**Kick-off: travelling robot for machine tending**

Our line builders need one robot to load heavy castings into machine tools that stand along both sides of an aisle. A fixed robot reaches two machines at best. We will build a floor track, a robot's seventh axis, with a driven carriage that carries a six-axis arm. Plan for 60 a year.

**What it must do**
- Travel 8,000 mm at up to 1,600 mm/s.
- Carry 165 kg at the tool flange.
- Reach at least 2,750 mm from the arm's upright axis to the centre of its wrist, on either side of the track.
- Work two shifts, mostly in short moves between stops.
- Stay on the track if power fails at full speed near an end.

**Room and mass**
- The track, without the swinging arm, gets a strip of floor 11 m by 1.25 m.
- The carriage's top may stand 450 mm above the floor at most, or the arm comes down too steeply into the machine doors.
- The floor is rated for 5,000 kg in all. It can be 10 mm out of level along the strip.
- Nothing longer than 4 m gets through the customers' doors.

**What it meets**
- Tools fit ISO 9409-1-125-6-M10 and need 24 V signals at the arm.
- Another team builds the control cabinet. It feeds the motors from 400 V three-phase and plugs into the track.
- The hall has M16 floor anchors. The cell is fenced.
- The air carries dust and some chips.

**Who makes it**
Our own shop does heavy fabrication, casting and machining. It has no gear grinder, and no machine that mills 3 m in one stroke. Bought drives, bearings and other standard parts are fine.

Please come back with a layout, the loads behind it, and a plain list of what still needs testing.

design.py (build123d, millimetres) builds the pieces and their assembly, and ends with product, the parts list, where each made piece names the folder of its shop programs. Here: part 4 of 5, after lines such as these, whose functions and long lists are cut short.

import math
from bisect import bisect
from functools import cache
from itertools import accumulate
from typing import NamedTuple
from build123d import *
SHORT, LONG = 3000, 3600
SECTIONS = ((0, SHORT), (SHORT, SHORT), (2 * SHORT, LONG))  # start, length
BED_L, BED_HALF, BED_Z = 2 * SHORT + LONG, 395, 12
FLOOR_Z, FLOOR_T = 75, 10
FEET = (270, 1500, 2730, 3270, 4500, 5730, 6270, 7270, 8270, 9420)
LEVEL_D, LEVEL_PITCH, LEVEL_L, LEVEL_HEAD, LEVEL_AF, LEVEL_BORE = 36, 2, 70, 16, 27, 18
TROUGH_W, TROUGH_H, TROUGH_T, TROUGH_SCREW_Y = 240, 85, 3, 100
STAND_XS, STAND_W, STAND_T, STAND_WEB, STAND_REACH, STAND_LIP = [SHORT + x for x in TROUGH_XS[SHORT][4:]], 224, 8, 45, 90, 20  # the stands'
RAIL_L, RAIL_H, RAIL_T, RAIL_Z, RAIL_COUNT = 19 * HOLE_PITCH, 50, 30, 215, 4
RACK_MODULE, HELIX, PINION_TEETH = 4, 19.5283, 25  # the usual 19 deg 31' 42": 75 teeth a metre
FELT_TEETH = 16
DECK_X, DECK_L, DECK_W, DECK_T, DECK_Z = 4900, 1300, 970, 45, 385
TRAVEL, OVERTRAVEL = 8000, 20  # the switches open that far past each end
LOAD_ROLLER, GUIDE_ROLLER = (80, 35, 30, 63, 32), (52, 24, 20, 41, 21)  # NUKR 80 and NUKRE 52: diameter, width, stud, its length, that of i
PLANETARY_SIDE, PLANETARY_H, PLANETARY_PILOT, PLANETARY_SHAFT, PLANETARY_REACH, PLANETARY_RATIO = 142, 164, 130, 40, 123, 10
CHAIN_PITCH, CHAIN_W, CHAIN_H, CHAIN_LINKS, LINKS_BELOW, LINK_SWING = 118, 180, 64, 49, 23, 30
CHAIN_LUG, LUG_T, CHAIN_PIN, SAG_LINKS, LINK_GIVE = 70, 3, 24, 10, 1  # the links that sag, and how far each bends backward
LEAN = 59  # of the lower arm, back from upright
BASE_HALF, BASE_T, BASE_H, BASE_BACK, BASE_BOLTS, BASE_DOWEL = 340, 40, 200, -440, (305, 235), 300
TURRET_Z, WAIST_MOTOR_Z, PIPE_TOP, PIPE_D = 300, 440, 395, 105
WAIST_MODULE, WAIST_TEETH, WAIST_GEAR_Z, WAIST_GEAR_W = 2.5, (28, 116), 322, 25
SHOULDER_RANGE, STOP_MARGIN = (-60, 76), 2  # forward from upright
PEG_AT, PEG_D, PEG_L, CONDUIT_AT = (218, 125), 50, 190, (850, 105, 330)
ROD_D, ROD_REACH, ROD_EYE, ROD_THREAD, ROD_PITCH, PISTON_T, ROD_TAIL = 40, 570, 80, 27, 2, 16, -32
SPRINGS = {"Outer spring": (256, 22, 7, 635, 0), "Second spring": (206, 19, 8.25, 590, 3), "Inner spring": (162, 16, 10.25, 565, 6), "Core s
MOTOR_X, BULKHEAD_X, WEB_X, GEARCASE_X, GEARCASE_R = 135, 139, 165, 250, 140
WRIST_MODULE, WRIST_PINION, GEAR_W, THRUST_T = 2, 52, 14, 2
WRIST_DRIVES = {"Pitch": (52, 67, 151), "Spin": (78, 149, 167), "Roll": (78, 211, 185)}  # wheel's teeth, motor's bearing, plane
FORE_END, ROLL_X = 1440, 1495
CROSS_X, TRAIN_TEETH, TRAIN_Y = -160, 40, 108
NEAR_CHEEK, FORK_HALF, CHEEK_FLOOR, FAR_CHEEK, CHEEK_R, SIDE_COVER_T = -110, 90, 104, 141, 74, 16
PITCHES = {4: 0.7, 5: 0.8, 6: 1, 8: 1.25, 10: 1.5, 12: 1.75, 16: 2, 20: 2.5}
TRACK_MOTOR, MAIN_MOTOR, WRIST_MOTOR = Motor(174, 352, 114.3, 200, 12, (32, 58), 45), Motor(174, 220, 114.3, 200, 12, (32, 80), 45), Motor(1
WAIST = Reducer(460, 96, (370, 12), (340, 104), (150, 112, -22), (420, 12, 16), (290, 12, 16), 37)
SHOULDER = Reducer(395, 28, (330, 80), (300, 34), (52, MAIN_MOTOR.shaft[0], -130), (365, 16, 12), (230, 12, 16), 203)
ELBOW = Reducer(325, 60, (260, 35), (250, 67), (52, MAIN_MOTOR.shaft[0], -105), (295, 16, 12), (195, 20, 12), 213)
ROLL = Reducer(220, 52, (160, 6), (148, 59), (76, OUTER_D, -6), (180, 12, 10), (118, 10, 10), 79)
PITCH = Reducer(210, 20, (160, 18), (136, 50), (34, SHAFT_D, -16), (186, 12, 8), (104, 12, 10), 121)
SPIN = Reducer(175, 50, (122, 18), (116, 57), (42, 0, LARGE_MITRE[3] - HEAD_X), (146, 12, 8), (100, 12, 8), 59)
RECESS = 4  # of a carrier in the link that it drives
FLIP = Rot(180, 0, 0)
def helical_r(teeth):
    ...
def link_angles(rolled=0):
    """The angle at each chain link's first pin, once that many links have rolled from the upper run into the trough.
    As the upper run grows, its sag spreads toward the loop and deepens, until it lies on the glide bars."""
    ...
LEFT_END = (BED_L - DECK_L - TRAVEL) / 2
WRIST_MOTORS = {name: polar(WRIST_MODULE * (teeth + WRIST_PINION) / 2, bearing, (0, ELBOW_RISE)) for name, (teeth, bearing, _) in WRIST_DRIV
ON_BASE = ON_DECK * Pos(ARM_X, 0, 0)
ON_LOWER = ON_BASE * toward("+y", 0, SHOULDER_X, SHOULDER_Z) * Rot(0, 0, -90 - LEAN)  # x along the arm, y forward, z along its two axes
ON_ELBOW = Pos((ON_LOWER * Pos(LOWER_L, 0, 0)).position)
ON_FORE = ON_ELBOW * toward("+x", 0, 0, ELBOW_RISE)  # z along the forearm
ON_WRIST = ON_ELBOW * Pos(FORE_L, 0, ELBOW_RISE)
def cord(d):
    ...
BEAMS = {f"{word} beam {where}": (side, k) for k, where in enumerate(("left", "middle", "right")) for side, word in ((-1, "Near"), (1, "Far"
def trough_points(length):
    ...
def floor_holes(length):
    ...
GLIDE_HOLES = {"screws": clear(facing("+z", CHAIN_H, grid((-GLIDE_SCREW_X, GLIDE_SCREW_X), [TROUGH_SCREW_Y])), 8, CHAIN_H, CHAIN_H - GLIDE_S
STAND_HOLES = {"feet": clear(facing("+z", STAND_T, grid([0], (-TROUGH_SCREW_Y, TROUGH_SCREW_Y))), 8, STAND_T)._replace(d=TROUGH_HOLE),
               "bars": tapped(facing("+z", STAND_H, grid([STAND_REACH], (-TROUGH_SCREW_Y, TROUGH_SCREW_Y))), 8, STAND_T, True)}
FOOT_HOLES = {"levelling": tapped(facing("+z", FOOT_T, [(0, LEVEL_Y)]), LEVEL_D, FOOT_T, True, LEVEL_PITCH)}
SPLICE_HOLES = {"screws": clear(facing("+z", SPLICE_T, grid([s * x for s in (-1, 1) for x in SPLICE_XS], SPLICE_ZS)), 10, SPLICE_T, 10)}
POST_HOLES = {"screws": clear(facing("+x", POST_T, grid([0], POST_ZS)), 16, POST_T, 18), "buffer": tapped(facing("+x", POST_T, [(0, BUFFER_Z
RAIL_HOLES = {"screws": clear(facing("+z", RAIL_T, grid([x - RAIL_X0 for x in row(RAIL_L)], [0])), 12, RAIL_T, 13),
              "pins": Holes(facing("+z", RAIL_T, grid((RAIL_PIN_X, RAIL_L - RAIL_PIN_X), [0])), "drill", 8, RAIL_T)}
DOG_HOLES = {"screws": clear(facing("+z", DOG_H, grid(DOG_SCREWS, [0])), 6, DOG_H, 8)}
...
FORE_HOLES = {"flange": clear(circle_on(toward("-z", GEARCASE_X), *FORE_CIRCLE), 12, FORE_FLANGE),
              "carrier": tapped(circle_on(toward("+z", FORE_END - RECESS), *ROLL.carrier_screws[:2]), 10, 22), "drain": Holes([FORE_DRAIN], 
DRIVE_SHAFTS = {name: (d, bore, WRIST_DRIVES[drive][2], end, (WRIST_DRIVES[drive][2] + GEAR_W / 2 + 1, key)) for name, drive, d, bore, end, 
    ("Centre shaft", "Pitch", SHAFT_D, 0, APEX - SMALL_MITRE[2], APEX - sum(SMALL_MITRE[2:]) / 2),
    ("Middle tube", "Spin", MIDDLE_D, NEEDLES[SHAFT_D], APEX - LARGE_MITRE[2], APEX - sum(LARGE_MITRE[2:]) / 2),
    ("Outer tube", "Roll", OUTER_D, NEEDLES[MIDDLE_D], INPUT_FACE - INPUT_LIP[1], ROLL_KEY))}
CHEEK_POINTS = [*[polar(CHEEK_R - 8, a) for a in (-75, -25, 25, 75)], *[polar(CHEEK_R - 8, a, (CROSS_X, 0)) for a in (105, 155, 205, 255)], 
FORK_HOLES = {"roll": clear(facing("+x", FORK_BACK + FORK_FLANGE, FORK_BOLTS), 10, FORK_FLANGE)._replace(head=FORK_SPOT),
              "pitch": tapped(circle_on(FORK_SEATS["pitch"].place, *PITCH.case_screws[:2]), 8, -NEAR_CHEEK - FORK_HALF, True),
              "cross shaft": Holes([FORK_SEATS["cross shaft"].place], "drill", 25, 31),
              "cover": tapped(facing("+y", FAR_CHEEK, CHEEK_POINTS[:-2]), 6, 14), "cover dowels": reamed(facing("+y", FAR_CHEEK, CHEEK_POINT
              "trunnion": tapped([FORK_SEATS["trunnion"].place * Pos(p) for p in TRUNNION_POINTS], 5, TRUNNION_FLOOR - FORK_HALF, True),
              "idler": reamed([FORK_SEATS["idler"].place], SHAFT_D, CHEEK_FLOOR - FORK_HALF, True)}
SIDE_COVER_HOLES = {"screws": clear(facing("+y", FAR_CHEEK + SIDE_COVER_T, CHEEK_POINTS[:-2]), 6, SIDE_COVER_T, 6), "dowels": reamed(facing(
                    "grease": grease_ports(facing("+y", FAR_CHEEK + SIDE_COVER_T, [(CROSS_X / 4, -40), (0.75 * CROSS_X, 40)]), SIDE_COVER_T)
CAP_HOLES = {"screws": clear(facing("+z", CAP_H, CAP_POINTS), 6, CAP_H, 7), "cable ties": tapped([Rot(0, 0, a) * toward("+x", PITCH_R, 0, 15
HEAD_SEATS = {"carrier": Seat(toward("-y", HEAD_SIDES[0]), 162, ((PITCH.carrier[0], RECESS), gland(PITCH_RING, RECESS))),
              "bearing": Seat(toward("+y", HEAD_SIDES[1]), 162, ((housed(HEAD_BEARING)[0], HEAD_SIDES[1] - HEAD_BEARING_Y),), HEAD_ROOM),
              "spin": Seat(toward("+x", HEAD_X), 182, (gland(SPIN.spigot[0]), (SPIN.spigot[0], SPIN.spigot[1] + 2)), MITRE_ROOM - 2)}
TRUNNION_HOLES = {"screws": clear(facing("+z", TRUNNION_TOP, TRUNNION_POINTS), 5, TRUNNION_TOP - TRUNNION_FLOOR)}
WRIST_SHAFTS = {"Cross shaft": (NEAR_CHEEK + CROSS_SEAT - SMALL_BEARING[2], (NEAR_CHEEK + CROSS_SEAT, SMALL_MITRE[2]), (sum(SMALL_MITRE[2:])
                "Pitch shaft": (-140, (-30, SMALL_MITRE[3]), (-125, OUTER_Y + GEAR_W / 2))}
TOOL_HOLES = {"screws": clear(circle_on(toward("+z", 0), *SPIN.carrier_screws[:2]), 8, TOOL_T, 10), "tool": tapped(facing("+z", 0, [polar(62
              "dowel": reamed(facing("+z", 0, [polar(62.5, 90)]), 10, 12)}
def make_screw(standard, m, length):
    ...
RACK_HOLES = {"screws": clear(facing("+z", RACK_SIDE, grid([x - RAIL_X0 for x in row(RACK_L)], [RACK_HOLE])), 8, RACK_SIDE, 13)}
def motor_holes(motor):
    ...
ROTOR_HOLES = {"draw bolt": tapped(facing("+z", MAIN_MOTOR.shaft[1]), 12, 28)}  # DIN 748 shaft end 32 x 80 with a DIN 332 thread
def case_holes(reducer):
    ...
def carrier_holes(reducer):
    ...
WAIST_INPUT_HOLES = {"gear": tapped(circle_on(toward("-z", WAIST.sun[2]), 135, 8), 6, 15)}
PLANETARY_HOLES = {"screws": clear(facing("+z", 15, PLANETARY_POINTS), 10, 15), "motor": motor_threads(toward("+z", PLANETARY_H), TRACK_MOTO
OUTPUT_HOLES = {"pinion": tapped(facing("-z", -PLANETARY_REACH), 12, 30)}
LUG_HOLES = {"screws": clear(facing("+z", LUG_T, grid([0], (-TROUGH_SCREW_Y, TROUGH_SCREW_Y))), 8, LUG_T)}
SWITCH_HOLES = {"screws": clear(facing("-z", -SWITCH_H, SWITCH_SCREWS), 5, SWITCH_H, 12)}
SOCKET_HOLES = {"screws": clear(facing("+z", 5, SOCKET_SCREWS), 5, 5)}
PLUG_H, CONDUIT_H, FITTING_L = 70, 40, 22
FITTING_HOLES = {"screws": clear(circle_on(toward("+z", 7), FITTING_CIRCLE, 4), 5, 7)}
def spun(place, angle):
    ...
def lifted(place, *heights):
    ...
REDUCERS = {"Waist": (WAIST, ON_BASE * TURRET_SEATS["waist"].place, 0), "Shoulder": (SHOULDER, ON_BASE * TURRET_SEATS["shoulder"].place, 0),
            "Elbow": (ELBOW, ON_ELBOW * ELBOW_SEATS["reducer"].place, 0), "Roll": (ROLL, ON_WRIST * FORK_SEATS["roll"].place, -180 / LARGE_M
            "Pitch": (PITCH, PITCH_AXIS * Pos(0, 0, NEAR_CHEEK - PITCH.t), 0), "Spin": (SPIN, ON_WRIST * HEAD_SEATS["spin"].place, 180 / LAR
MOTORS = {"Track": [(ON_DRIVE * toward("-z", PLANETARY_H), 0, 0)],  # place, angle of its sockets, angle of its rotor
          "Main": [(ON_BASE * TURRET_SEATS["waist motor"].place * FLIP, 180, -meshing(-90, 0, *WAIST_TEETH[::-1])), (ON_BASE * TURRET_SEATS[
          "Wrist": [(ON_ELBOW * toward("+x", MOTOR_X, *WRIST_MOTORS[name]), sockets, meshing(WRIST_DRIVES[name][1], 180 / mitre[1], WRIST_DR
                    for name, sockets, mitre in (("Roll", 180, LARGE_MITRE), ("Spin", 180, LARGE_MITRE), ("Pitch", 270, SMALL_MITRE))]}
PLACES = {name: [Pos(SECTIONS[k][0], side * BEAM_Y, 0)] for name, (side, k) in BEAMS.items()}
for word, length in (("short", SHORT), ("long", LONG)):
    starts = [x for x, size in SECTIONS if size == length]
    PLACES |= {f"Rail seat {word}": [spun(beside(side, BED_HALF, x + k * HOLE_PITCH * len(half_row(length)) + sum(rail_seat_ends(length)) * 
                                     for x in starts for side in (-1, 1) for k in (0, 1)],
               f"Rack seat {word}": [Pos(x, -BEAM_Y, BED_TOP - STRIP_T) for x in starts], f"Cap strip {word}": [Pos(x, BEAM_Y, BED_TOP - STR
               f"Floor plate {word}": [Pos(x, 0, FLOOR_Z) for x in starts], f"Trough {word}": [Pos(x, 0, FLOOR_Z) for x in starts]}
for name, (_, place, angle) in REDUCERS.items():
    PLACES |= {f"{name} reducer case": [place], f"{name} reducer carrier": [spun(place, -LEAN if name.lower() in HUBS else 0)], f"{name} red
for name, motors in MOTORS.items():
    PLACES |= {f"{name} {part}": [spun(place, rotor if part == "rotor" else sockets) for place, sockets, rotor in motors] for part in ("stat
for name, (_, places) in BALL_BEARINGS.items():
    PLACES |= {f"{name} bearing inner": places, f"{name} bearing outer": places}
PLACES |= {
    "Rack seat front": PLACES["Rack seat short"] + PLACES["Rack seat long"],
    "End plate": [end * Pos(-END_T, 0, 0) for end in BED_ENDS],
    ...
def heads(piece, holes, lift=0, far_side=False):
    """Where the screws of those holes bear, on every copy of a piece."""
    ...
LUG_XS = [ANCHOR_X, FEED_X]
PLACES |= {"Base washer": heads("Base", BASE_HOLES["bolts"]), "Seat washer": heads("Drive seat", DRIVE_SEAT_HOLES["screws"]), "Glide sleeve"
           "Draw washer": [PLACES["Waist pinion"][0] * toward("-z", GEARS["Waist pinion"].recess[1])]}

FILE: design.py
PORTS = [*heads("Turret", TURRET_HOLES["grease"]), *heads("Elbow housing", ELBOW_HOLES["grease"]), *heads("Wrist cover", SIDE_COVER_HOLES["grease"]),
         *heads("Turret", TURRET_HOLES["reducer grease"]), *heads("Elbow housing", ELBOW_HOLES["reducer grease"])]
PLACES |= {"Grease nipple": PORTS[::2] + heads("Trunnion pin", TRUNNION_GREASE["nipple"]), "Grease plug": PORTS[1::2], "Chain nut": heads("Chain bracket", BRACKET_HOLES["chain"], far_side=True),
           "Earth lug": [*heads("Floor plate long", floor_holes(LONG)["earth"]), spun(heads("Base", BASE_HOLES["box"])[1], 180)]}
# The five gear rooms hold fluid gear grease, NLGI 00, with a tenth left as air; it is changed with the outlet's plug out.
# The wrist cover and the wrist trunnion's flange lie on liquid gasket and screws that reach the grease go in with sealant, neither of them drawn
O_RINGS = {**{REDUCERS[name][0].spigot[0]: [REDUCERS[name][1]] for name in ("Waist", "Shoulder", "Elbow", "Spin")},
           round(MAIN_MOTOR.pilot): [place * FLIP for place, _, _ in MOTORS["Main"]], PIPE_D: [ON_BASE * BASE_SEATS["ceiling"].place],
           WAIST_RING: [*lifted(ON_BASE, BASE_H - RECESS), REDUCERS["Roll"][1], REDUCERS["Pitch"][1]], WRIST_MOTOR.pilot: [ON_ELBOW * ELBOW_SEATS[name].place for name in WRIST_MOTORS],
           CARRIER_RING: [*lifted(ON_FORE, FORE_END - RECESS), *[ON_LOWER * LOWER_SEATS[f"{hub} carrier"].place * Pos(0, 0, -RECESS) for hub in HUBS]],
           FORE_SPIGOT: lifted(ON_FORE, GEARCASE_X), PITCH_RING: lifted(ON_WRIST * HEAD_SEATS["carrier"].place, -RECESS)}
PLACES |= {f"O-ring {d}": [at * Pos(0, 0, -0.4 * cord(d)) for at in faces] for d, faces in O_RINGS.items()}
CAP, BUTTON, SET = "ISO4762", "ISO7380", "ISO4026"  # cap screws are class 12.9; all go in with thread locker
SCREWS = {  # standard, thread, length, places
    "Rail screw": (CAP, 12, 35, heads("Rail", RAIL_HOLES["screws"])),
    "Rack screw": (CAP, 8, 35, heads("Rack", RACK_HOLES["screws"])),
    "Splice screw": (CAP, 10, 20, heads("Splice plate", SPLICE_HOLES["screws"])),
    "Post screw": (CAP, 16, 50, heads("Stop post", POST_HOLES["screws"])),
    "Dog screw": (CAP, 6, 30, heads("Limit dog", DOG_HOLES["screws"])),
    "Trough screw": (BUTTON, 8, 12, [Pos(start + x, y, FLOOR_Z + TROUGH_T) for start, length in SECTIONS for x, y in trough_points(length) if start + x not in LUG_XS + STAND_XS]),
    "Stand screw": (CAP, 8, 20, heads("Glide stand", STAND_HOLES["feet"])),
    "Glide screw": (CAP, 8, 55, heads("Glide bar", GLIDE_HOLES["screws"])),
    "Chain screw": (BUTTON, 8, 16, [Pos(x, 0, FLOOR_Z + TROUGH_T) * at for x in LUG_XS for at in LUG_HOLES["screws"].places]),
    "Chain bolt": (BUTTON, 8, 20, heads("Chain bracket", BRACKET_HOLES["chain"], LUG_T)),
    "Earth screw": (BUTTON, 8, 12, [at * Pos(0, 0, 2) for at in PLACES["Earth lug"]]),
    "Draw bolt": (CAP, 12, 50, lifted(PLACES["Draw washer"][0], 6)),
    "Wrist set screw": (SET, 6, 8, heads("Wrist pinion", HUB_HOLES["Wrist pinion"]["set screw"], -1)),
    "Block screw": (CAP, 12, 35, heads("Roller block left", block_holes(1)["screws"], far_side=True) + heads("Roller block right", block_holes(-1)["screws"], far_side=True)),
    "Switch screw": (CAP, 5, 30, heads("Limit switch", SWITCH_HOLES["screws"])),
    "Seat screw": (CAP, 12, 35, heads("Drive seat", DRIVE_SEAT_HOLES["screws"], 2.5)),
    "Adjuster screw": (CAP, 8, 30, heads("Adjuster block", ADJUSTER_HOLES["screws"])),
    "Backlash screw": (CAP, 8, 45, heads("Adjuster block", ADJUSTER_HOLES["bolt"])),
    "Gearbox screw": (CAP, 10, 30, heads("Track gearbox case", PLANETARY_HOLES["screws"])),
    "Pinion screw": (CAP, 12, 35, lifted(PLACES["Pinion washer"][0], 6)),
    "Track motor screw": (CAP, 12, 35, heads("Track stator", motor_holes(TRACK_MOTOR)["screws"])),
    "Bracket screw": (CAP, 8, 16, heads("Chain bracket", BRACKET_CUTS["screws"])),
    "Base bolt": (CAP, 20, 80, heads("Base", BASE_HOLES["bolts"], 3)),
    "Plate screw": (BUTTON, 6, 16, heads("Connector plate", CONNECTOR_CUTS["screws"])),
    "Connector screw": (CAP, 5, 10, heads("Base connector", SOCKET_HOLES["screws"]) + heads("Battery box", SOCKET_HOLES["screws"])),
    "Pipe screw": (CAP, 6, 16, heads("Cable pipe", PIPE_HOLES["screws"])),
    "Harness screw": (CAP, 8, 20, heads("Harness bracket", HARNESS_CUTS["screws"])),
    "Centre gear screw": (CAP, 6, 30, heads("Centre gear", CENTRE_GEAR_HOLES["screws"])),
    "Waist case screw": (CAP, 16, 100, heads("Waist reducer case", case_holes(WAIST)["screws"])),
    "Waist carrier screw": (CAP, 16, 50, heads("Base", BASE_HOLES["carrier"])),
    "Main motor screw": (CAP, 12, 35, heads("Main stator", motor_holes(MAIN_MOTOR)["screws"])),
    "Shoulder case screw": (CAP, 12, 35, heads("Shoulder reducer case", case_holes(SHOULDER)["screws"])),
    "Shoulder carrier screw": (CAP, 16, 90, heads("Lower arm", LOWER_HOLES["shoulder carrier"])),
    "Elbow case screw": (CAP, 12, 65, heads("Elbow reducer case", case_holes(ELBOW)["screws"])),
    "Elbow carrier screw": (CAP, 12, 45, heads("Lower arm", LOWER_HOLES["elbow carrier"])),
    "Peg screw": (CAP, 16, 160, lifted(PLACES["Stop peg"][0], PEG_L - PEG_GRIP)),
    "Cover screw": (BUTTON, 6, 12, heads("Shoulder cover", hub_cover_holes("shoulder")["screws"]) + heads("Elbow cover", hub_cover_holes("elbow")["screws"]) + heads("Balancer cover", CAN_COVER_HOLES["screws"])),
    "Pin screw": (CAP, 6, 16, heads("Trunnion pin", PIN_HOLES["screws"]) + heads("Crank pin", PIN_HOLES["screws"])),
    "Lid screw": (CAP, 8, 35, heads("Balancer lid", LID_HOLES["screws"])),
    "Wrist motor screw": (CAP, 8, 30, heads("Wrist stator", motor_holes(WRIST_MOTOR)["screws"])),
    "Hood front screw": (BUTTON, 6, 12, heads("Hood front", FRONT_CUTS["screws"])),
    "Conduit screw": (CAP, 5, 16, heads("Conduit connector", FITTING_HOLES["screws"])),
    "Hood screw": (BUTTON, 6, 12, heads("Hood wrap", HOOD_CUTS["top"]) + heads("Hood wrap", HOOD_CUTS["bottom"])),
    "Forearm screw": (CAP, 12, 45, heads("Forearm", FORE_HOLES["flange"], far_side=True)),
    "Roll carrier screw": (CAP, 10, 70, heads("Roll reducer carrier", carrier_holes(ROLL)["screws"])),
    "Fork screw": (CAP, 10, 45, heads("Wrist fork", FORK_HOLES["roll"])),
    "Wrist trunnion screw": (CAP, 5, 16, heads("Wrist trunnion", TRUNNION_HOLES["screws"])),
    "Pitch carrier screw": (CAP, 10, 70, heads("Pitch reducer carrier", carrier_holes(PITCH)["screws"])),
    "Pitch case screw": (CAP, 8, 25, heads("Pitch reducer case", case_holes(PITCH)["screws"])),
    "Pitch cap screw": (CAP, 6, 40, heads("Pitch cap", CAP_HOLES["screws"])),
    "Wrist cover screw": (CAP, 6, 20, heads("Wrist cover", SIDE_COVER_HOLES["screws"])),
    "Spin case screw": (CAP, 8, 55, heads("Spin reducer case", case_holes(SPIN)["screws"])),
    "Tool flange screw": (CAP, 8, 25, heads("Tool flange", TOOL_HOLES["screws"])),
}
PLACES |= {name: screw[3] for name, screw in SCREWS.items()}


def copies(name, piece):
    return [place * piece for place in PLACES[name]]


def screws(name):
    return copies(name, make_screw(*SCREWS[name][:3]))


# ---------------------------------------------------------------- what each piece is
def threads(*patterns):
    return [{"male": False, "d": h.d, "pitch": h.pitch, "from": at.position, "to": (at * Pos(0, 0, -h.depth)).position} for holes in patterns for h in holes.values() if h.kind == "tap" for at in h.places]


def thread(male, d, pitch, start, end):
    return {"male": male, "d": d, "pitch": pitch, "from": [0, 0, start], "to": [0, 0, end]}


def made(material, finish, *names, **more):
    return {name: {"folder": name.lower().replace(" ", "_"), "material": material, "finish": finish, **more} for name in names}


def bought(name, finish, grams, material="steel", **more):
    return {"bought": name, "finish": finish, "grams": grams, "material": material, **more}


BLUE, YELLOW, GREY, BLACK, BRIGHT, BLACKENED = "#1283cc paint", "#f2d40e paint", "#4a4c4b paint", "#141414 paint", "steel", "blackened steel"
S235, ALUMINIUM, CAST_ALUMINIUM, ACETAL = "mild steel S235", "aluminium 6061-T6", "aluminium A356", "acetal (POM)"  # the castings are in temper T6
S355, SHEET, C45, ALLOY, CASE_STEEL, IRON = "structural steel S355", "steel DC01", "steel C45", "alloy steel 42CrMo4", "case-hardening steel 16MnCr5", "ductile iron"
ROD_THREADS = [thread(True, ROD_THREAD, ROD_PITCH, ROD_TAIL, 11), thread(True, ROD_THREAD, ROD_PITCH, ROD_END_Z + 5, ROD_END_Z + 34)]
LOAD_ROLLER_NAME, GUIDE_ROLLER_NAME = "sealed stud track roller NUKR 80, 80 x 35, M30x1.5", "sealed stud track roller NUKRE 52, 52 x 24, eccentric collar 24, M20x1.5"
GEARBOX_NAME = "planetary gearbox, frame 142, 10:1, 450 N m"
PIECES = {
    **made(S355, BLUE, *BEAMS, *[f"{name} {word}" for name in ("Rail seat", "Rack seat", "Cap strip", "Floor plate") for word in ("short", "long")],
           "Rack seat front", "End plate", "Joint plate", "Cross member", "Gusset", "Splice plate", "Limit dog", "Drive seat", "Adjuster block", "Roller block left", "Roller block right"),
    **made(S355, BLUE, "Foot plate", threads=threads(FOOT_HOLES)), **made(S355, BLUE, "Stop post", threads=threads(POST_HOLES)), **made(S355, BLUE, "Carriage plate", threads=threads(DECK_HOLES)),
    **made(SHEET, BLUE, "Trough short", "Trough long"), **made(S235, BLUE, "Chain bracket"), **made(S235, GREY, "Connector plate"), **made(ACETAL, "black plastic", "Glide bar"),
    **made(S235, BLUE, "Glide stand", threads=threads(STAND_HOLES)), **made(S235, YELLOW, "Harness bracket", threads=threads(HARNESS_HOLES)),
    **made(C45, BLACKENED, "Levelling screw", threads=[thread(True, LEVEL_D, LEVEL_PITCH, 0, LEVEL_L - LEVEL_HEAD)]), **made(C45, BLACKENED, "Floor pad", "Pinion washer", "Draw washer", "Felt spacer", "Tool flange"),

    **made(C45, BLACKENED, "Felt axle", threads=[thread(True, 12, PITCHES[12], 0, 18), *threads(FELT_AXLE_HOLES)]),
    **made(ALLOY, BRIGHT, "Rail", "Crank pin", "Trunnion pin"), **made(ALLOY, BRIGHT, "Balancer rod", threads=ROD_THREADS),
    **made(CASE_STEEL, BRIGHT, *GEARS, *DRIVE_SHAFTS, *WRIST_SHAFTS, "Centre gear", "Sleeve gear", "Idler gear", "Idler pin"),
    **made(IRON, GREY, "Base"), **made(IRON, YELLOW, "Turret", "Balancer can"), **made(CAST_ALUMINIUM, YELLOW, "Forearm", "Wrist fork", "Wrist head"), **made(IRON, YELLOW, "Lower arm", threads=threads(LOWER_HOLES)),
    **made(CAST_ALUMINIUM, YELLOW, "Elbow housing", threads=threads(ELBOW_HOLES)), **made(ALUMINIUM, YELLOW, "Pitch cap", "Wrist cover"),
    **made(SHEET, YELLOW, "Hood wrap", "Hood back", "Hood front", "Shoulder cover", "Elbow cover", "Balancer cover"),
    **made(C45, YELLOW, "Stop peg", "Balancer lid"), **made(C45, BRIGHT, "Cable pipe", "Wrist trunnion", "Mitre spacer"),
    **made(C45, BRIGHT, "Balancer piston", threads=[thread(False, ROD_THREAD, ROD_PITCH, -PISTON_T, 16)]), **made("spring steel", BLACKENED, *SPRINGS),
    **{name: {"bought": f"{standard} M{m}x{length}", "finish": "zinc steel" if standard == BUTTON else BLACKENED} for name, (standard, m, length, _) in SCREWS.items()},
    "Joint dowel": {"bought": "ISO2338 16x40"}, "Base dowel": {"bought": "ISO2338 16x40"}, "Block dowel": {"bought": "ISO2338 10x30"}, "Cover dowel": {"bought": "ISO2338 6x20"},
    "Base diamond pin": bought("hardened and ground diamond locating pin 16 x 44, shank s6", BRIGHT, 54), "Block diamond pin": bought("hardened and ground diamond locating pin 10 x 34, shank s6", BRIGHT, 17),
    "Cover diamond pin": bought("hardened and ground diamond locating pin 6 x 20, shank s6", BRIGHT, 4),
    "Base washer": {"bought": "ISO7089 M20", "finish": BLACKENED}, "Seat washer": {"bought": "ISO7089 M12"}, "Guide roller nut": {"bought": "ISO4035 M20x1.5", "finish": BLACKENED},
    "Guide roller washer": {"bought": "ISO7089 M20", "finish": BLACKENED}, "Backlash nut": {"bought": "ISO4035 M8", "finish": BLACKENED}, "Chain nut": {"bought": "ISO7040 M8"},
    **{f"O-ring {d}": {"bought": f"ORING {d}x{cord(d)}", "finish": "black rubber", "material": "rubber NBR"} for d in O_RINGS},
    "Grease nipple": bought("grease nipple DIN 71412 A, M8x1", "zinc steel", 5, threads=[thread(True, 8, 1, 0, -8)]),
    "Grease plug": bought("taper plug DIN 906, M8x1", "zinc steel", 3, threads=[thread(True, 8, 1, 0, -8)]),
    "Piston nut": bought("thin nut M27x2", BLACKENED, 90, threads=[thread(False, ROD_THREAD, ROD_PITCH, 0, 13.5)]),
    "Earth lug": bought("ring terminal M8 for a 16 mm2 earth wire", "zinc steel", 10, "copper"), "Lead grommet": bought("rubber cable grommet for a 20 bore", "black rubber", 5, "rubber"),
    "Cable clamp": bought("cable clamp 40 on an M8 stud", "black plastic", 70, "PA6", threads=[thread(True, 8, PITCHES[8], 0, -12)]),
    "Waist cable clamp": bought("split cable clamp 56 with rubber insert, on an M8 stud", "black plastic", 100, "PA6", threads=[thread(True, 8, PITCHES[8], 0, -12)]),
    "Shaft steady bearing": bought("sealed ball bearing 6703-2RS C3, 17 x 23 x 4", BRIGHT, 4), "Tube steady bearing": bought("sealed ball bearing 6807-2RS C3, 35 x 47 x 7", BRIGHT, 28),
    "Tube bearing": bought("needle bearing NK 60/25, 60 x 72 x 25", BRIGHT, 185), "Tube thrust bearing": bought("needle thrust bearing AXK 3552 with two washers AS 3552", BRIGHT, 28),
    "Load roller nut": bought("thin nut M30x1.5", BLACKENED, 125, threads=[thread(False, 30, 1.5, 0, 15)]),
    "Levelling nut": bought("thin nut M36x2", BLACKENED, 210, threads=[thread(False, LEVEL_D, LEVEL_PITCH, 0, 18)]),
    "Load roller stud": bought(LOAD_ROLLER_NAME, BLACKENED, 660, threads=[thread(True, 30, 1.5, LOAD_ROLLER[4] - LOAD_ROLLER[3], -LOAD_ROLLER[3])]), "Load roller": bought(LOAD_ROLLER_NAME, BLACKENED, 940),
    "Guide roller stud": bought(GUIDE_ROLLER_NAME, BLACKENED, 210, threads=[thread(True, 20, 1.5, GUIDE_ROLLER[4] - GUIDE_ROLLER[3], -GUIDE_ROLLER[3])]), "Guide roller": bought(GUIDE_ROLLER_NAME, BLACKENED, 250),
    "Buffer": bought("rubber buffer 70 x 70 with M12 stud", "black rubber", 300, "rubber", threads=[thread(True, 12, PITCHES[12], 0, -37)]),
    "Rack": bought("helical rack, module 4, 39 x 39 x 1000, hardened and ground, grade 6", BRIGHT, 10500),
    "Felt gear": bought("felt lubricating pinion, module 4, 16 teeth, right-hand helix", "#8a8272 plastic", 45, "felt"),
    "Glide sleeve": bought("steel spacer sleeve 8.4 x 12 x 45, zinc plated", "zinc steel", 20),
    "Lubricator": bought("single-point grease dispenser, 125 ml, M8", "#d8d8d0 plastic", 200, "PA6", threads=[thread(True, 8, PITCHES[8], 0, 8)]),
    **{name: bought("energy chain, pitch 118, 150 x 50 inside, R 225, for a free span of 3.3 m with sag", "black plastic", grams, "PA6-GF30") for name, grams in (("Chain link inner", 400), ("Chain link outer", 370), ("Chain end", 190))},
    "Feed box": bought("socket box, three heavy-duty inserts, 500 V 70 A", "dark grey paint", 1400, "aluminium"),
    "Limit switch": bought("inductive limit switch 24 V, normally closed", "black plastic", 110, "PBT-GF30"),
    "Base connector": bought("heavy-duty socket and plug, 500 V 70 A", "grey paint", 550, "aluminium"),
    "Battery box": bought("encoder battery box 6 V, with fuse", "black plastic", 260, "ABS"),
    "Conduit connector": bought("flange fitting for corrugated conduit 54, bore 45", "black plastic", 110, "PA6"),
    "Tool socket": bought("round tool socket, 24 V, M25x1.5", "zinc steel", 140, "aluminium", threads=[thread(True, 25, 1.5, 0, -FITTING_L)]),
    "Grommet": bought("rubber grommet 60", "black rubber", 15, "rubber"), "Pipe grommet": bought("rubber cable grommet for a 92 bore", "black rubber", 35, "rubber"),
    "Track gearbox case": bought(GEARBOX_NAME, "aluminium", 11500, threads=threads(PLANETARY_HOLES)), "Track gearbox input": bought(GEARBOX_NAME, BRIGHT, 950),
    "Track gearbox output": bought(GEARBOX_NAME, BRIGHT, 5000, threads=threads(OUTPUT_HOLES)),
    "Pipe seal": bought("shaft seal 105 x 130 x 12", "black rubber", 60, "rubber NBR"), "Tube seal": bought("shaft seal 60 x 72 x 8", "black rubber", 16, "rubber NBR"),
    "Head seal": bought("shaft seal 100 x 125 x 12", "black rubber", 58, "rubber NBR"),
    "Sealing cap": bought("sealing cap 35 x 7", "black rubber", 10, "rubber NBR"),
    "Trunnion bush": bought("wrapped bush 32 x 36 x 20", "bronze", 34, "bronze"), "Rod bush": bought("wrapped bush 40 x 44 x 40", "bronze", 85, "bronze"),
    "Rod end": bought("spherical rod end ISO 6982, bore 32, M27x2", BLACKENED, 1000, threads=[thread(False, ROD_THREAD, ROD_PITCH, -ROD_EYE, 37 - ROD_EYE)]),
    "Key": bought("parallel key DIN 6885 A 5 x 5 x 12", BRIGHT, 2), "Thrust washer": bought("needle thrust bearing AXK 1730", BRIGHT, 5),
    "Small needle bearing": bought("drawn cup needle bearing HK 1712", BRIGHT, 12), "Large needle bearing": bought("needle bearing RNA 4906, 35 x 47 x 17", BRIGHT, 70),
    "Small mitre gear": bought("hardened mitre gear with ground teeth, module 2.5, 20 teeth, bore 17 with keyway", BRIGHT, 120),
    "Large mitre gear": bought("hardened mitre gear with ground teeth, module 2.5, 32 teeth, bore 35 with keyway", BRIGHT, 480),
}
for name, unit, grams in (("Shaft", "sealed ball bearing 6003, 17 x 35 x 10", 39), ("Head", "sealed ball bearing 6820, 100 x 125 x 13", 310)):
    PIECES |= {f"{name} bearing inner": bought(unit, BRIGHT, 0.3 * grams), f"{name} bearing outer": bought(unit, BRIGHT, 0.7 * grams)}
for name, unit, grams in (("Track", "AC servo motor 400 V 5.5 kW, 30 N m", (23500, 10000, 2200, 700)), ("Main", "AC servo motor 400 V 4.5 kW, 30 N m", (14000, 5800, 2200, 700)),
                          ("Wrist", "AC servo motor 400 V 2.5 kW, 12 N m", (5600, 2200, 1000, 300))):
    PIECES |= {f"{name} {part}": bought(unit + ", 4500 rpm at most, with 90 V brake and absolute encoder", finish, g)
               for part, finish, g in zip(("stator", "rotor", "brake", "encoder"), (BLACK, BRIGHT, BRIGHT, "#d3162f plastic"), grams)}
PIECES["Main rotor"]["threads"] = threads(ROTOR_HOLES)
for name, kilos in (("Waist", (42, 48, 7)), ("Shoulder", (19, 56, 2)), ("Elbow", (18, 37, 2)), ("Roll", (7.5, 5.5, 1.1)), ("Pitch", (4.4, 6.2, 0.3)), ("Spin", (4.8, 4.4, 1.5))):
    reducer = REDUCERS[name][0]
    unit = f"cycloidal reducer {reducer.d}, {reducer.ratio}:1, with main bearings and seals"
    PIECES |= {f"{name} reducer case": bought(unit, BLACK, 1000 * kilos[0], threads=threads(case_holes(reducer))),
               f"{name} reducer carrier": bought(unit, BLACKENED, 1000 * kilos[1], threads=threads(carrier_holes(reducer))),
               f"{name} reducer input": bought(unit, BRIGHT, 1000 * kilos[2], threads=threads(WAIST_INPUT_HOLES if reducer is WAIST else {}))}


def pin_holes(way, idler_y):
    """Fork and wrist cover each take their two dowel holes and the idler's bore in the set-up of their joint face. way: from that face into the piece."""
    dowels = [(x, FAR_CHEEK + way * 4, z) for x, z in CHEEK_POINTS[-2:]]
    return {"datums": [(CHEEK_R - 8, FAR_CHEEK, 0), *dowels], "features": [{"at": at, "size": "H7", "position": 0.025} for at in (*dowels, (CROSS_X / 2, idler_y + way * 4, 0))]}


TOLERANCES = {"Wrist fork": pin_holes(-1, CHEEK_FLOOR), "Wrist cover": pin_holes(1, FAR_CHEEK)}


# ---------------------------------------------------------------- what moves as one
def every(*names):
    """All copies of those pieces; a name with a number stands for itself."""
    return [copy for name in names for copy in ([f"{name}-{k + 1}" for k in range(len(PLACES[name]))] if name in PLACES else [name])]


def some(name, first, last):
    return every(name)[first - 1:last]


def stator(size, k):
    return [f"{size} {part}-{k}" for part in ("stator", "brake", "encoder")]


def motor_screws(size, k):
    return some(f"{size} motor screw", 4 * k - 3, 4 * k)


def ports(k):
    return f"Grease nipple-{k}", f"Grease plug-{k}"


def place_of(copy):
    name, _, k = copy.rpartition("-")
    return PLACES[name][int(k) - 1]


def axis_of(copy):
    return Plane(place_of(copy)).z_dir


ROLLERS = every("Load roller", "Guide roller")
LINKS = {f"link {k + 1}": f"Chain link {'outer' if k % 2 else 'inner'}-{k // 2 + 1}" for k in range(CHAIN_LINKS)}
BODIES = {
    "bed": ["Near beam left-1"],
    "carriage": every("Carriage plate", "Roller block left", "Roller block right", "Block dowel", "Block diamond pin", "Block screw", "Load roller stud", "Guide roller stud", "Load roller nut", "Guide roller nut",
                      "Limit switch", "Switch screw", "Drive seat", "Seat washer", "Seat screw", "Adjuster block", "Adjuster screw", "Backlash screw", "Backlash nut", "Track gearbox case", "Gearbox screw",
                      *stator("Track", 1), "Track motor screw", "Felt axle", "Felt spacer", "Lubricator", "Chain bracket", "Bracket screw", "Chain end-2", "Chain bolt", "Chain nut",
                      "Guide roller washer", "Lead grommet", "Earth lug-2", "Earth screw-2", "O-ring 105", "O-ring 160-1", "Base", "Base dowel", "Base diamond pin", "Base washer", "Base bolt",
                      "Connector plate", "Plate screw", "Base connector", "Battery box", "Connector screw", "Cable pipe", "Pipe grommet", "Pipe screw", "Waist cable clamp-1", "Waist reducer carrier", "Waist carrier screw"),
    **{copy.lower(): [copy] for copy in ROLLERS},
    **{name: [copy] for name, copy in LINKS.items()},
    "pinion": every("Track pinion", "Track gearbox output", "Pinion washer", "Pinion screw"),
    "track rotor": every("Track rotor", "Track gearbox input"),
    "felt gear": every("Felt gear"),
    "turret": every("Turret", "Waist reducer case", "Waist case screw", "Pipe seal", *stator("Main", 1), *stator("Main", 2), *some("Main motor screw", 1, 8),
                    "Shoulder reducer case", "Shoulder case screw", "Trunnion pin", *some("Grease nipple", 6, 7), *some("Pin screw", 1, 4), "O-ring 370", "O-ring 330", *some("O-ring 114", 1, 2), "Cable clamp", *ports(1), *ports(4),
                    "Harness bracket", "Harness screw", "Waist cable clamp-2"),
    "centre gear": every("Centre gear", "Centre gear screw", "Waist reducer input"),
    "waist rotor": every("Main rotor-1", "Waist pinion", "Draw washer", "Draw bolt"),
    "lower arm": every("Lower arm", "Shoulder reducer carrier", "Shoulder carrier screw", "Elbow reducer carrier", "Elbow carrier screw", "Stop peg", "Peg screw", "Shoulder cover", "Grommet",
                       "Elbow cover", *some("Cover screw", 1, 8), "Crank pin", *some("Pin screw", 5, 6), "Conduit connector-1", *some("Conduit screw", 1, 4), *some("O-ring 84", 2, 3)),
    "shoulder rotor": every("Main rotor-2", "Shoulder reducer input"),
    "balancer": every("Balancer can", "Trunnion bush", "Balancer cover", *some("Cover screw", 9, 10), "Balancer lid", "Lid screw", "Rod bush", *SPRINGS),
    "balancer rod": every("Balancer rod", "Balancer piston", "Piston nut", "Rod end"),
    "forearm": every("Elbow housing", "Elbow reducer case", "Elbow case screw", *stator("Main", 3), *motor_screws("Main", 3), "Wrist stator", "Wrist brake", "Wrist encoder", "Wrist motor screw",
                     "Hood wrap", "Hood back", "Hood front", "Hood screw", "Hood front screw", "Conduit connector-2", "Tool socket", "Forearm", "Forearm screw", "Tube seal",
                     "Tube bearing", "Roll reducer carrier", "Roll carrier screw", "O-ring 110", "O-ring 174", "O-ring 84-1", "O-ring 260", "O-ring 114-3", *ports(2), *ports(5), *some("Conduit screw", 5, 8)),
    "elbow rotor": every("Main rotor-3", "Elbow reducer input"),
    **{f"{name} rotor": [f"Wrist rotor-{k}", f"Wrist pinion-{k}", f"Wrist set screw-{k}"] for k, name in enumerate(("roll", "spin", "pitch"), 1)},
    "outer tube": every("Outer tube", "Roll wheel", "Key-5", "Key-6", "Large needle bearing", "Roll reducer input"),
    "middle tube": every("Middle tube", "Tube steady bearing", "Tube thrust bearing", "Mitre spacer", "Spin wheel", "Key-3", "Key-4", *some("Small needle bearing", 1, 2), "Large mitre gear-1"),
    "centre shaft": every("Centre shaft", "Shaft steady bearing", "Pitch wheel", "Key-1", "Key-2", *some("Thrust washer", 1, 2), "Small mitre gear-1"),
    "fork": every("Wrist fork", "Fork screw", "Roll reducer case", "Pitch reducer case", "Pitch case screw", "Pitch cap", "Pitch cap screw", "Wrist cover", "Wrist cover screw", "Cover dowel", "Cover diamond pin",
                  "Wrist trunnion", "Wrist trunnion screw", "Head bearing inner", "Idler pin", *some("Thrust washer", 7, 9), "Sealing cap", "Shaft bearing outer", *some("O-ring 160", 2, 3), *ports(3)),
    "cross shaft": every("Cross shaft", "Small mitre gear-2", "Train gear-1", "Key-7", "Key-8", *some("Thrust washer", 3, 4), *some("Shaft bearing inner", 1, 2)),
    "pitch shaft": every("Pitch shaft", "Train gear-2", "Key-9", "Key-10", *some("Thrust washer", 5, 6), "Shaft bearing inner-3", "Pitch reducer input"),
    "rear sleeve": every("Sleeve gear-1", "Large mitre gear-2", "Key-11", *some("Small needle bearing", 3, 4)),
    "front sleeve": every("Sleeve gear-2", "Large mitre gear-3", "Key-12", *some("Small needle bearing", 5, 6)),
    "spin idler": ["Idler gear-1", "Small needle bearing-7"],
    "pitch idler": ["Idler gear-2", "Small needle bearing-8"],
    "head": every("Wrist head", "Pitch reducer carrier", "Pitch carrier screw", "Head bearing outer", "Head seal", "Spin reducer case", "Spin case screw", "O-ring 50", "O-ring 122"),
    "spin input": every("Spin reducer input", "Large mitre gear-4"),
    "flange": every("Tool flange", "Tool flange screw", "Spin reducer carrier"),
}


# ---------------------------------------------------------------- joins
def section_parts(k):
    """The copies that are welded into one section of the bed."""
    start, length = SECTIONS[k]
    word, n = ("short", k + 1) if length == SHORT else ("long", 1)
    stations = [i for i, x in enumerate(FEET) if start < x < start + length]
    return {"beams": [f"{name}-1" for name, (_, j) in BEAMS.items() if j == k], "rail seats": [some(f"Rail seat {word}", 4 * n - j - 1, 4 * n - j) for j in (2, 0)],
            "strips": [[f"Rack seat front-{k + 1}", f"Rack seat {word}-{n}"], [f"Cap strip {word}-{n}"]], "floor": f"Floor plate {word}-{n}",
            "ends": ["End plate-1", *every("Joint plate"), "End plate-2"][2 * k:2 * k + 2], "members": [f"Cross member-{i + 1}" for i in stations],
            "feet": [[2 * i + side + 1 for i in stations] for side in (0, 1)]}


def section_welds(k):
    """MAG fillet welds."""
    parts = section_parts(k)
    for side, beam in enumerate(parts["beams"]):
        for other in (*parts["rail seats"][side], *parts["strips"][side], parts["floor"], *parts["ends"], *parts["members"]):
            yield [other, beam, "weld"]
        for foot in parts["feet"][side]:
            yield [f"Foot plate-{foot}", beam, "weld"]
            yield from ([gusset, other, "weld"] for gusset in some("Gusset", 2 * foot - 1, 2 * foot) for other in (beam, f"Foot plate-{foot}"))


# What is pressed into or onto each copy. Gears are keyed as well, and go on warm; keys are tight in P9 seats, drawn size on size
PRESSED = {
    "Joint plate-1": some("Joint dowel", 1, 2), "Joint plate-3": some("Joint dowel", 3, 4), "Carriage plate-1": every("Block dowel", "Block diamond pin", "Base dowel", "Base diamond pin", "Lead grommet"),
    "Track gearbox output-1": ["Track pinion-1"], "Turret-1": ["Pipe seal-1"], "Cable pipe-1": ["Pipe grommet-1"],
    "Balancer can-1": every("Trunnion bush"), "Balancer lid-1": ["Rod bush-1"], "Forearm-1": every("Tube seal"),
    "Centre shaft-1": every("Key-1", "Key-2", "Pitch wheel", "Small mitre gear-1", "Shaft steady bearing"),
    "Middle tube-1": every("Key-3", "Key-4", "Spin wheel", "Large mitre gear-1", "Tube steady bearing", *some("Small needle bearing", 1, 2)),
    "Outer tube-1": every("Key-5", "Key-6", "Roll wheel", "Roll reducer input"),
    "Wrist fork-1": every("Wrist trunnion", "Idler pin", "Cover dowel", "Cover diamond pin", "Sealing cap"), "Wrist head-1": ["Head seal-1"],
    "Cross shaft-1": ["Key-7", "Key-8", "Small mitre gear-2", "Train gear-1", *some("Shaft bearing inner", 1, 2)],
    "Pitch shaft-1": ["Key-9", "Key-10", "Train gear-2", "Shaft bearing inner-3", "Pitch reducer input-1"],
    "Sleeve gear-1": ["Key-11", "Large mitre gear-2", *some("Small needle bearing", 3, 4)], "Sleeve gear-2": ["Key-12", "Large mitre gear-3", *some("Small needle bearing", 5, 6)],
    "Idler gear-1": ["Small needle bearing-7"], "Idler gear-2": ["Small needle bearing-8"], "Spin reducer input-1": ["Large mitre gear-4"],
}
BONDED = {  # what is set into each copy with retaining compound
    "Outer tube-1": every("Large needle bearing"), "Forearm-1": ["Tube bearing-1"], "Wrist fork-1": ["Shaft bearing outer-1"], "Wrist cover-1": some("Shaft bearing outer", 2, 3),
    "Wrist head-1": ["Head bearing outer-1"], "Wrist trunnion-1": ["Head bearing inner-1"],
}
JOINS = [*[weld for k in range(len(SECTIONS)) for weld in section_welds(k)], ["Hood back-1", "Hood wrap-1", "weld"],
         *[[copy, host, how] for how, hosts in (("press", PRESSED), ("glue", BONDED)) for host, guests in hosts.items() for copy in guests]]

# ---------------------------------------------------------------- joints and gearing
X, Y, Z = Vector(1, 0, 0), Vector(0, 1, 0), Vector(0, 0, 1)


def hinge(name, on, copy, axis=None, moves=None, **more):
    return {"name": name, "type": "hinge", "on": on, "moves": moves or name, "at": place_of(copy).position, "axis": axis_of(copy) if axis is None else axis, **more}


def geared(follows, drive, ratio, *between, **more):
    return {"follows": follows, "drive": drive, "ratio": ratio, "between": every(*between), **more}


def reduced(follows, drive, name, way):
    return geared(follows, drive, way * REDUCERS[name][0].ratio, f"{name} reducer input", f"{name} reducer {'case' if name == 'Roll' else 'carrier'}", unit=True)


TRACK_START = LEFT_END - DECK_X
JOINTS = [
    {"name": "track", "type": "slide", "on": "bed", "moves": "carriage", "at": [DECK_X + DECK_L / 2, 0, RAIL_Z], "axis": X, "range": [TRACK_START, TRACK_START + TRAVEL]},
    hinge("waist", "carriage", "Waist reducer case-1", Z, "turret", range=[-185, 185]),
    hinge("shoulder", "turret", "Shoulder reducer case-1", Y, "lower arm", range=[LEAN + end for end in SHOULDER_RANGE]),
    hinge("elbow", "lower arm", "Elbow reducer case-1", -Y, "forearm", range=[LEAN - 80, LEAN + 232], after={"shoulder": LEAN + 24}),
    hinge("roll", "forearm", "Roll reducer case-1", X, "fork", range=[-360, 360]),
    hinge("pitch", "fork", "Pitch reducer case-1", Y, "head", range=[-125, 125]),
    hinge("spin", "head", "Spin reducer case-1", X, "flange", range=[-360, 360]),
    *[hinge(copy.lower(), "carriage", copy) for copy in ROLLERS],
    *[hinge(name, on, LINKS[name], Y, range=[(0 if on == "bed" else -3) - angle, LINK_SWING - angle], limp=True) for name, on, angle in zip(LINKS, ["bed", *LINKS], link_angles())],
    hinge("pinion", "carriage", "Track gearbox output-1"), hinge("track rotor", "carriage", "Track rotor-1", Z), hinge("felt gear", "carriage", "Felt gear-1"),
    hinge("centre gear", "turret", "Centre gear-1"), hinge("waist rotor", "turret", "Main rotor-1", Z),
    hinge("shoulder rotor", "turret", "Main rotor-2"), hinge("elbow rotor", "forearm", "Main rotor-3", -Y),
    hinge("balancer", "turret", "Balancer can-1", Y),
    {"name": "balancer rod", "type": "slide", "on": "balancer", "moves": "balancer rod", "at": place_of("Rod bush-1").position, "axis": axis_of("Rod bush-1"), "range": [-108, 90]},
    *[hinge(f"{name} rotor", "forearm", f"Wrist rotor-{k}") for k, name in enumerate(("roll", "spin", "pitch"), 1)],
    hinge("outer tube", "forearm", "Roll wheel-1"), hinge("middle tube", "forearm", "Spin wheel-1"), hinge("centre shaft", "forearm", "Pitch wheel-1"),
    hinge("cross shaft", "fork", "Train gear-1"), hinge("pitch idler", "fork", "Idler gear-2"), hinge("pitch shaft", "fork", "Train gear-2"),
    hinge("rear sleeve", "fork", "Sleeve gear-1"), hinge("spin idler", "fork", "Idler gear-1"), hinge("front sleeve", "fork", "Sleeve gear-2"),
    hinge("spin input", "head", "Spin reducer input-1"),
]
# Pinion and felt gear run on all nine racks, and the one under them as drawn is named. The wrist is a differential, so that each shaft also turns
# with the axes before its own, and only its own axis is named
COUPLES = [
    geared("pinion", "track", -math.degrees(1 / helical_r(PINION_TEETH)), "Track pinion", "Rack-6"),
    geared("felt gear", "track", -math.degrees(1 / helical_r(FELT_TEETH)), "Felt gear", "Rack-6"),
    geared("track rotor", "pinion", PLANETARY_RATIO, "Track gearbox input", "Track gearbox output", unit=True),
    reduced("centre gear", "waist", "Waist", -1), geared("waist rotor", "centre gear", -WAIST_TEETH[1] / WAIST_TEETH[0], "Waist pinion", "Centre gear"),
    reduced("shoulder rotor", "shoulder", "Shoulder", 1), reduced("elbow rotor", "elbow", "Elbow", -1),
    reduced("outer tube", "roll", "Roll", -1), geared("roll rotor", "outer tube", -WRIST_DRIVES["Roll"][0] / WRIST_PINION, "Wrist pinion-1", "Roll wheel"),
    reduced("pitch shaft", "pitch", "Pitch", 1), geared("pitch idler", "pitch shaft", -1, "Idler gear-2", "Train gear-2"), geared("cross shaft", "pitch idler", -1, "Train gear-1", "Idler gear-2"),
    geared("centre shaft", "cross shaft", 1, "Small mitre gear-1", "Small mitre gear-2"), geared("pitch rotor", "centre shaft", -WRIST_DRIVES["Pitch"][0] / WRIST_PINION, "Wrist pinion-3", "Pitch wheel"),
    reduced("spin input", "spin", "Spin", 1), geared("front sleeve", "spin input", -1, "Large mitre gear-3", "Large mitre gear-4"),
    geared("spin idler", "front sleeve", -1, "Idler gear-1", "Sleeve gear-2"), geared("rear sleeve", "spin idler", -1, "Sleeve gear-1", "Idler gear-1"),
    geared("middle tube", "rear sleeve", 1, "Large mitre gear-1", "Large mitre gear-2"), geared("spin rotor", "middle tube", -WRIST_DRIVES["Spin"][0] / WRIST_PINION, "Wrist pinion-2", "Spin wheel"),
]


def drive(joint, size, k, rated, peak, speed, **more):
    return {"joint": joint, "by": [f"{size} stator-{k}", f"{size} rotor-{k}"], "rated": rated, "peak": peak, "speed": speed, "brake": True, **more}


# motor torque x ratio x efficiency (0.9 on the track, 0.8 on the main axes, 0.7 at the wrist), or less where the reducer's rating is lower.
# The spin motor turns with the roll as well as with the pitch
DRIVES = [drive("track", "Track", 1, 5000, 12000, 1600), drive("waist", "Main", 1, 3100, 7800, 130), drive("shoulder", "Main", 2, 4870, 13500, 115), drive("elbow", "Main", 3, 5100, 12000, 125),
          drive("roll", "Wrist", 1, 990, 2400, 180), drive("pitch", "Wrist", 3, 1000, 2400, 180, **{"with": "roll"}), drive("spin", "Wrist", 2, 600, 1400, 260, **{"with": "pitch"})]


# ---------------------------------------------------------------- order of assembly
def put(way, travel, *names):
    return {"put": every(*names), "from": way, "travel": travel}


def fit(*names, way=1, travel=None):
    """Screws, nuts and pins, each along its own axis; those that come the same way go in together."""
    steps = {}
    for copy in every(*names):
        reach = travel or SCREWS[copy.rpartition("-")[0]][2] + 2
        steps.setdefault((tuple(round(v, 6) + 0.0 for v in axis_of(copy) * way), reach), []).append(copy)
    return [put(direction, reach, *group) for (direction, reach), group in steps.items()]


def aside(name, way, travel, *steps):
    return [{"group": name, "steps": list(steps)}, put(way, travel, "@" + name)]


def first(*names):
    return {"put": every(*names)}


def keys(*numbers):
    return [put(Plane(place_of(f"Key-{k}")).x_dir, 10, f"Key-{k}") for k in numbers]


def reducer_unit(name):
    return [f"{name} reducer {part}" for part in ("case", "carrier", "input")]


def motor_unit(size, k):
    return [*stator(size, k), f"{size} rotor-{k}"]


def bearing_unit(name, k=1):
    return [f"{name} bearing {ring}-{k}" for ring in ("inner", "outer")]


def section_steps(k):
    parts = section_parts(k)
    steps = [first(parts["beams"][0]), put(Y, 50, *parts["members"]), put(Y, 50, parts["beams"][1]), put(Z, 250, parts["floor"]), put(-X, 50, parts["ends"][0]), put(X, 50, parts["ends"][1])]
    for side, way in enumerate((-Y, Y)):
        feet = parts["feet"][side]
        steps += [put(way, 50, *[f"Foot plate-{n}" for n in feet]), put(way, 160, *[g for n in feet for g in some("Gusset", 2 * n - 1, 2 * n)]), put(way, 50, *parts["rail seats"][side]),
                  *[put(Z, 50, strip) for strip in parts["strips"][side]]]
    return steps


def sleeve_steps(k):
    return aside(f"sleeve {k}", Y, 150, first(f"Sleeve gear-{k}"), put(-Y, 20, f"Small needle bearing-{2 * k + 1}"), put(Y, 20, f"Small needle bearing-{2 * k + 2}"), *keys(10 + k), put(-Y, 30, f"Large mitre gear-{k + 1}"))


ROD_WAY = axis_of("Balancer rod-1")
ORDER = [
    *section_steps(0), put(X, 30, *some("Joint dowel", 1, 2)), *aside("middle section", X, 50, *section_steps(1)),
    put(X, 30, *some("Joint dowel", 3, 4)), *aside("right section", X, 50, *section_steps(2)),
    *fit("Splice plate", travel=200), *fit("Splice screw"), put(Z, 100, "Levelling screw"), put(Z, 70, "Levelling nut"), put(-Z, 10, "Floor pad"),
    *[step for rail in every("Rail") for step in fit(rail, travel=60)], *fit("Rail screw"), *[put(Z, 60, rack) for rack in every("Rack")], *fit("Rack screw"),
    put(Z, 250, "Trough short", "Trough long"), *fit("Trough screw"), put(Z, 40, "Limit dog"), *fit("Dog screw"), put(Z, 250, "Feed box"), *fit(*some("Chain screw", 3, 4)),
    put(Z, 20, "Earth lug-1"), *fit("Earth screw-1"), put(Z, 250, "Glide stand"), *fit("Stand screw"), put(Z, 60, "Glide bar"), put(Z, 70, "Glide sleeve"), *fit("Glide screw"),
    *aside("carriage", X, BED_L - DECK_X + 50, first("Carriage plate"), put(-Z, 30, "Block dowel", "Block diamond pin"), put(Z, 30, "Base dowel", "Base diamond pin"),
           put(-Z, 40, "Roller block left", "Roller block right"), *fit("Block screw"),
           *[put(axis_of(roller), 70, roller, roller.replace("-", " stud-")) for roller in ROLLERS[::-1]],
           *fit(*some("Guide roller washer", 1, 6), travel=40), *fit("Load roller nut", *some("Guide roller nut", 1, 6), travel=40),
           *[{"put": some(name, k, k + 2), "path": [[0, 0, 18], [0, y, 0]]} for name in ("Guide roller washer", "Guide roller nut") for k, y in ((7, -60), (10, 60))],
           put(Z, 20, "Lead grommet"), put(-Z, 40, "Limit switch"), *fit("Switch screw"), put(Z, 30, "Chain bracket"), *fit("Bracket screw")),
    {"put": every("Chain end", *LINKS.values()), "path": [[0, 0, 10], [-500, 0, 0], [0, 0, 600]]}, *fit(*some("Chain screw", 1, 2)), *fit("Chain bolt"), *fit("Chain nut", travel=15),
    *aside("felt gear", -Z, 45, first("Felt axle"), put(Z, 100, "Felt gear"), put(Z, 60, "Felt spacer")), put(-Z, 12, "Lubricator"),
    put(-X, 50, *some("Stop post", 1, 2)), put(X, 50, *some("Stop post", 3, 4)), *fit("Post screw"), *fit("Buffer", travel=45),
    {"group": "track drive", "steps": [first("Drive seat"), put(Z, 140, "Track gearbox case", "Track gearbox output", "Track gearbox input"), *fit("Gearbox screw", travel=190),
                                       put(-Z, 90, "Track pinion"), put(-Z, 20, "Pinion washer"), *fit("Pinion screw")]},
    {"put": ["@track drive"], "path": [[0, 10, 0], [0, 0, 170]]},
    *aside("adjuster", -Y, 20, first("Adjuster block"), *fit("Backlash screw"), *fit("Backlash nut", travel=25)), *fit("Adjuster screw"), put(Z, 20, "Seat washer"), *fit("Seat screw"),
    put(Z, 70, *motor_unit("Track", 1)), *fit("Track motor screw"),
    *aside("waist", Z, 60, first(*reducer_unit("Waist")), put(Z, 20, "Centre gear"), *fit("Centre gear screw"), *aside("turret", Z, 80, first("Turret"), put(-Z, 80, "Pipe seal"), put(-Z, 10, "O-ring 370")), *fit("Waist case screw"),
           *aside("base", -Z, 30, first("Base"), put(Z, 10, "O-ring 160-1"), put(-Z, 10, "O-ring 105")), *fit("Waist carrier screw"), put(-Z, 420, "Cable pipe"), *fit("Pipe screw"), put(Z, 25, "Pipe grommet"),
           put(-X, 30, "Connector plate"), *fit("Plate screw"), put(-X, 30, "Base connector", "Battery box"), *fit("Connector screw"),
           put(Z, 20, "Earth lug-2"), *fit("Earth screw-2"), *fit("Cable clamp", "Waist cable clamp-1", *ports(1), *ports(4), travel=15), put(Z, 10, "O-ring 114-1"),
           put(-Y, 20, "Harness bracket"), *fit("Harness screw"), *fit("Waist cable clamp-2", travel=15)),
    *[step for washer, bolt in zip(every("Base washer"), every("Base bolt")) for step in (put(Z, 20, washer), *fit(bolt))],
    *aside("waist motor", Z, 140, first(*motor_unit("Main", 1)), put(-Z, 90, "Waist pinion"), put(-Z, 30, "Draw washer"), *fit("Draw bolt")), *fit(*motor_screws("Main", 1)),
    put(Y, 10, "O-ring 330"), put(Y, 150, *reducer_unit("Shoulder")), *fit("Shoulder case screw"), put(-Y, 10, "O-ring 114-2"), put(-Y, 90, *motor_unit("Main", 2)), *fit(*motor_screws("Main", 2)),
    *aside("lower arm", Y, 200, first("Lower arm"), put(-Y, 90, "Stop peg"), *fit("Peg screw"), put(-Y, 10, *some("O-ring 84", 2, 3))), *fit("Shoulder carrier screw"),
    # The balancer is closed in a press, and pinned on with the lower arm upright, where its springs are longest
    {"group": "balancer", "steps": [
        first("Balancer rod"), put(-ROD_WAY, 70, "Balancer piston"), put(-ROD_WAY, 25, "Piston nut"), put(ROD_WAY, 550, *SPRINGS), *aside("lid", ROD_WAY, 250, first("Balancer lid"), put(ROD_WAY, 50, "Rod bush")),
        put(ROD_WAY, 45, "Rod end"), put(-ROD_WAY, 450, "Balancer can"), *fit("Lid screw"), *fit("Trunnion bush", way=-1, travel=30), put(-ROD_WAY, 20, "Balancer cover"), *fit(*some("Cover screw", 9, 10))]},
    put(-ROD_WAY, 620, "@balancer"), *fit("Trunnion pin", "Crank pin", travel=115), *fit("Pin screw"), *fit(*some("Grease nipple", 6, 7), travel=15),
    *aside("elbow", -Y, 30, first("Elbow housing"), put(Y, 10, "O-ring 260"), put(Y, 120, *reducer_unit("Elbow")), *fit("Elbow case screw"), put(X, 40, "Conduit connector-2", "Tool socket", *ports(2)),
           *fit(*ports(5), travel=15), put(X, 10, "O-ring 174"), put(-X, 10, "O-ring 110"), put(-Y, 10, "O-ring 114-3")),
    *fit("Elbow carrier screw"), put(-Y, 90, *motor_unit("Main", 3)), *fit(*motor_screws("Main", 3)),
    put(Y, 30, "Conduit connector-1"), *fit("Conduit screw"), put(Y, 20, "Shoulder cover", "Elbow cover"), *fit(*some("Cover screw", 1, 8)), put(Y, 30, "Grommet"),

    # The drive line is built standing, from the inside out, and goes to the elbow in its forearm. Spin and pitch wheel go on last, up to their thrust bearings
    *aside("forearm", X, 120, first("Centre shaft"), put(-X, 500, "Shaft steady bearing-1"), put(X, 500, "Shaft steady bearing-2"),
           *aside("middle tube", X, 1420, first("Middle tube"), put(-X, 500, "Tube steady bearing-1"), put(X, 500, "Tube steady bearing-2"), put(X, 20, "Small needle bearing-2")),
           *aside("outer tube", X, 1420, first("Outer tube"), put(X, 25, "Large needle bearing-2"), *keys(6), put(X, 80, *reducer_unit("Roll"))),
           *aside("forearm casting", -X, 1320, first("Forearm"), put(-X, 40, "Tube seal-1"), put(-X, 40, "Tube bearing"), put(X, 20, "Tube seal-2", "O-ring 84-1")), *fit("Roll carrier screw"),
           put(-X, 60, "Large needle bearing-1", "Small needle bearing-1"), *keys(5), put(-X, 60, "Roll wheel"),
           put(X, 70, "Tube thrust bearing-2"), put(X, 70, "Mitre spacer"), *keys(4), put(X, 60, "Large mitre gear-1"), put(-X, 50, "Tube thrust bearing-1"), *keys(3), put(-X, 40, "Spin wheel"),
           put(X, 30, "Thrust washer-2"), *keys(2), put(X, 30, "Small mitre gear-1"), put(-X, 30, "Thrust washer-1"), *keys(1), put(-X, 30, "Pitch wheel")),
    *fit("Forearm screw"), put(X, 70, "O-ring 160-2"), put(X, 90, "Wrist fork"), *fit("Fork screw"), put(-Y, 30, *bearing_unit("Shaft", 1)),
    *aside("head", X, 200, first("Wrist head"), put(Y, 40, *bearing_unit("Head")), put(Y, 20, "Head seal"), put(-Y, 10, "O-ring 50"), put(X, 10, "O-ring 122")),
    # The trunnion slides into its bearing and centres the head; the pitch reducer settles in the play of its pilots before its screws are tightened
    put(-Y, 70, *reducer_unit("Pitch")), put(Y, 90, "Wrist trunnion"), *fit("Wrist trunnion screw"), *fit("Pitch carrier screw"), *fit("Pitch case screw"),
    *aside("cross shaft", Y, 260, first("Cross shaft"), *keys(7), put(Y, 150, "Small mitre gear-2"), put(Y, 130, "Thrust washer-3")),
    *aside("pitch shaft", Y, 300, first("Pitch shaft"), *keys(9), put(Y, 130, "Thrust washer-5")),
    *sleeve_steps(1), *sleeve_steps(2), put(Y, 70, "Idler pin", "Cover dowel", "Cover diamond pin"), put(Y, 60, "Thrust washer-7"),
    *aside("spin idler", Y, 60, first("Idler gear-1"), put(Y, 20, "Small needle bearing-7")), put(Y, 40, "Thrust washer-4", "Thrust washer-6", "Thrust washer-8"),
    *keys(8, 10), put(Y, 40, "Train gear"), *aside("pitch idler", Y, 40, first("Idler gear-2"), put(Y, 20, "Small needle bearing-8")), put(Y, 20, "Thrust washer-9"),
    *aside("wrist cover", Y, 30, first("Wrist cover"), put(-Y, 20, *bearing_unit("Shaft", 2)), put(-Y, 20, *bearing_unit("Shaft", 3))), *fit("Wrist cover screw"), *fit(*ports(3), travel=15),
    # Until here an anvil backs the cross shaft and its inner ring through the open bore
    put(-Y, 20, "Sealing cap"), put(-Y, 30, "O-ring 160-3"), put(-Y, 40, "Pitch cap"), *fit("Pitch cap screw"),
    *aside("spin reducer", X, 120, first(*reducer_unit("Spin")), put(-X, 30, "Large mitre gear-4")), *fit("Spin case screw"), put(X, 20, "Tool flange"), *fit("Tool flange screw"),
    put(-X, 20, "Hood front"), *fit("Hood front screw"),
    *[step for k in (1, 2, 3) for step in aside(f"wrist motor {k}", -X, 80, first(*motor_unit("Wrist", k)), put(X, 70, f"Wrist pinion-{k}"), *fit(f"Wrist set screw-{k}"))], *fit("Wrist motor screw"),
    *aside("hood", -X, 350, first("Hood wrap"), put(-X, 100, "Hood back")), *fit("Hood screw"),
]
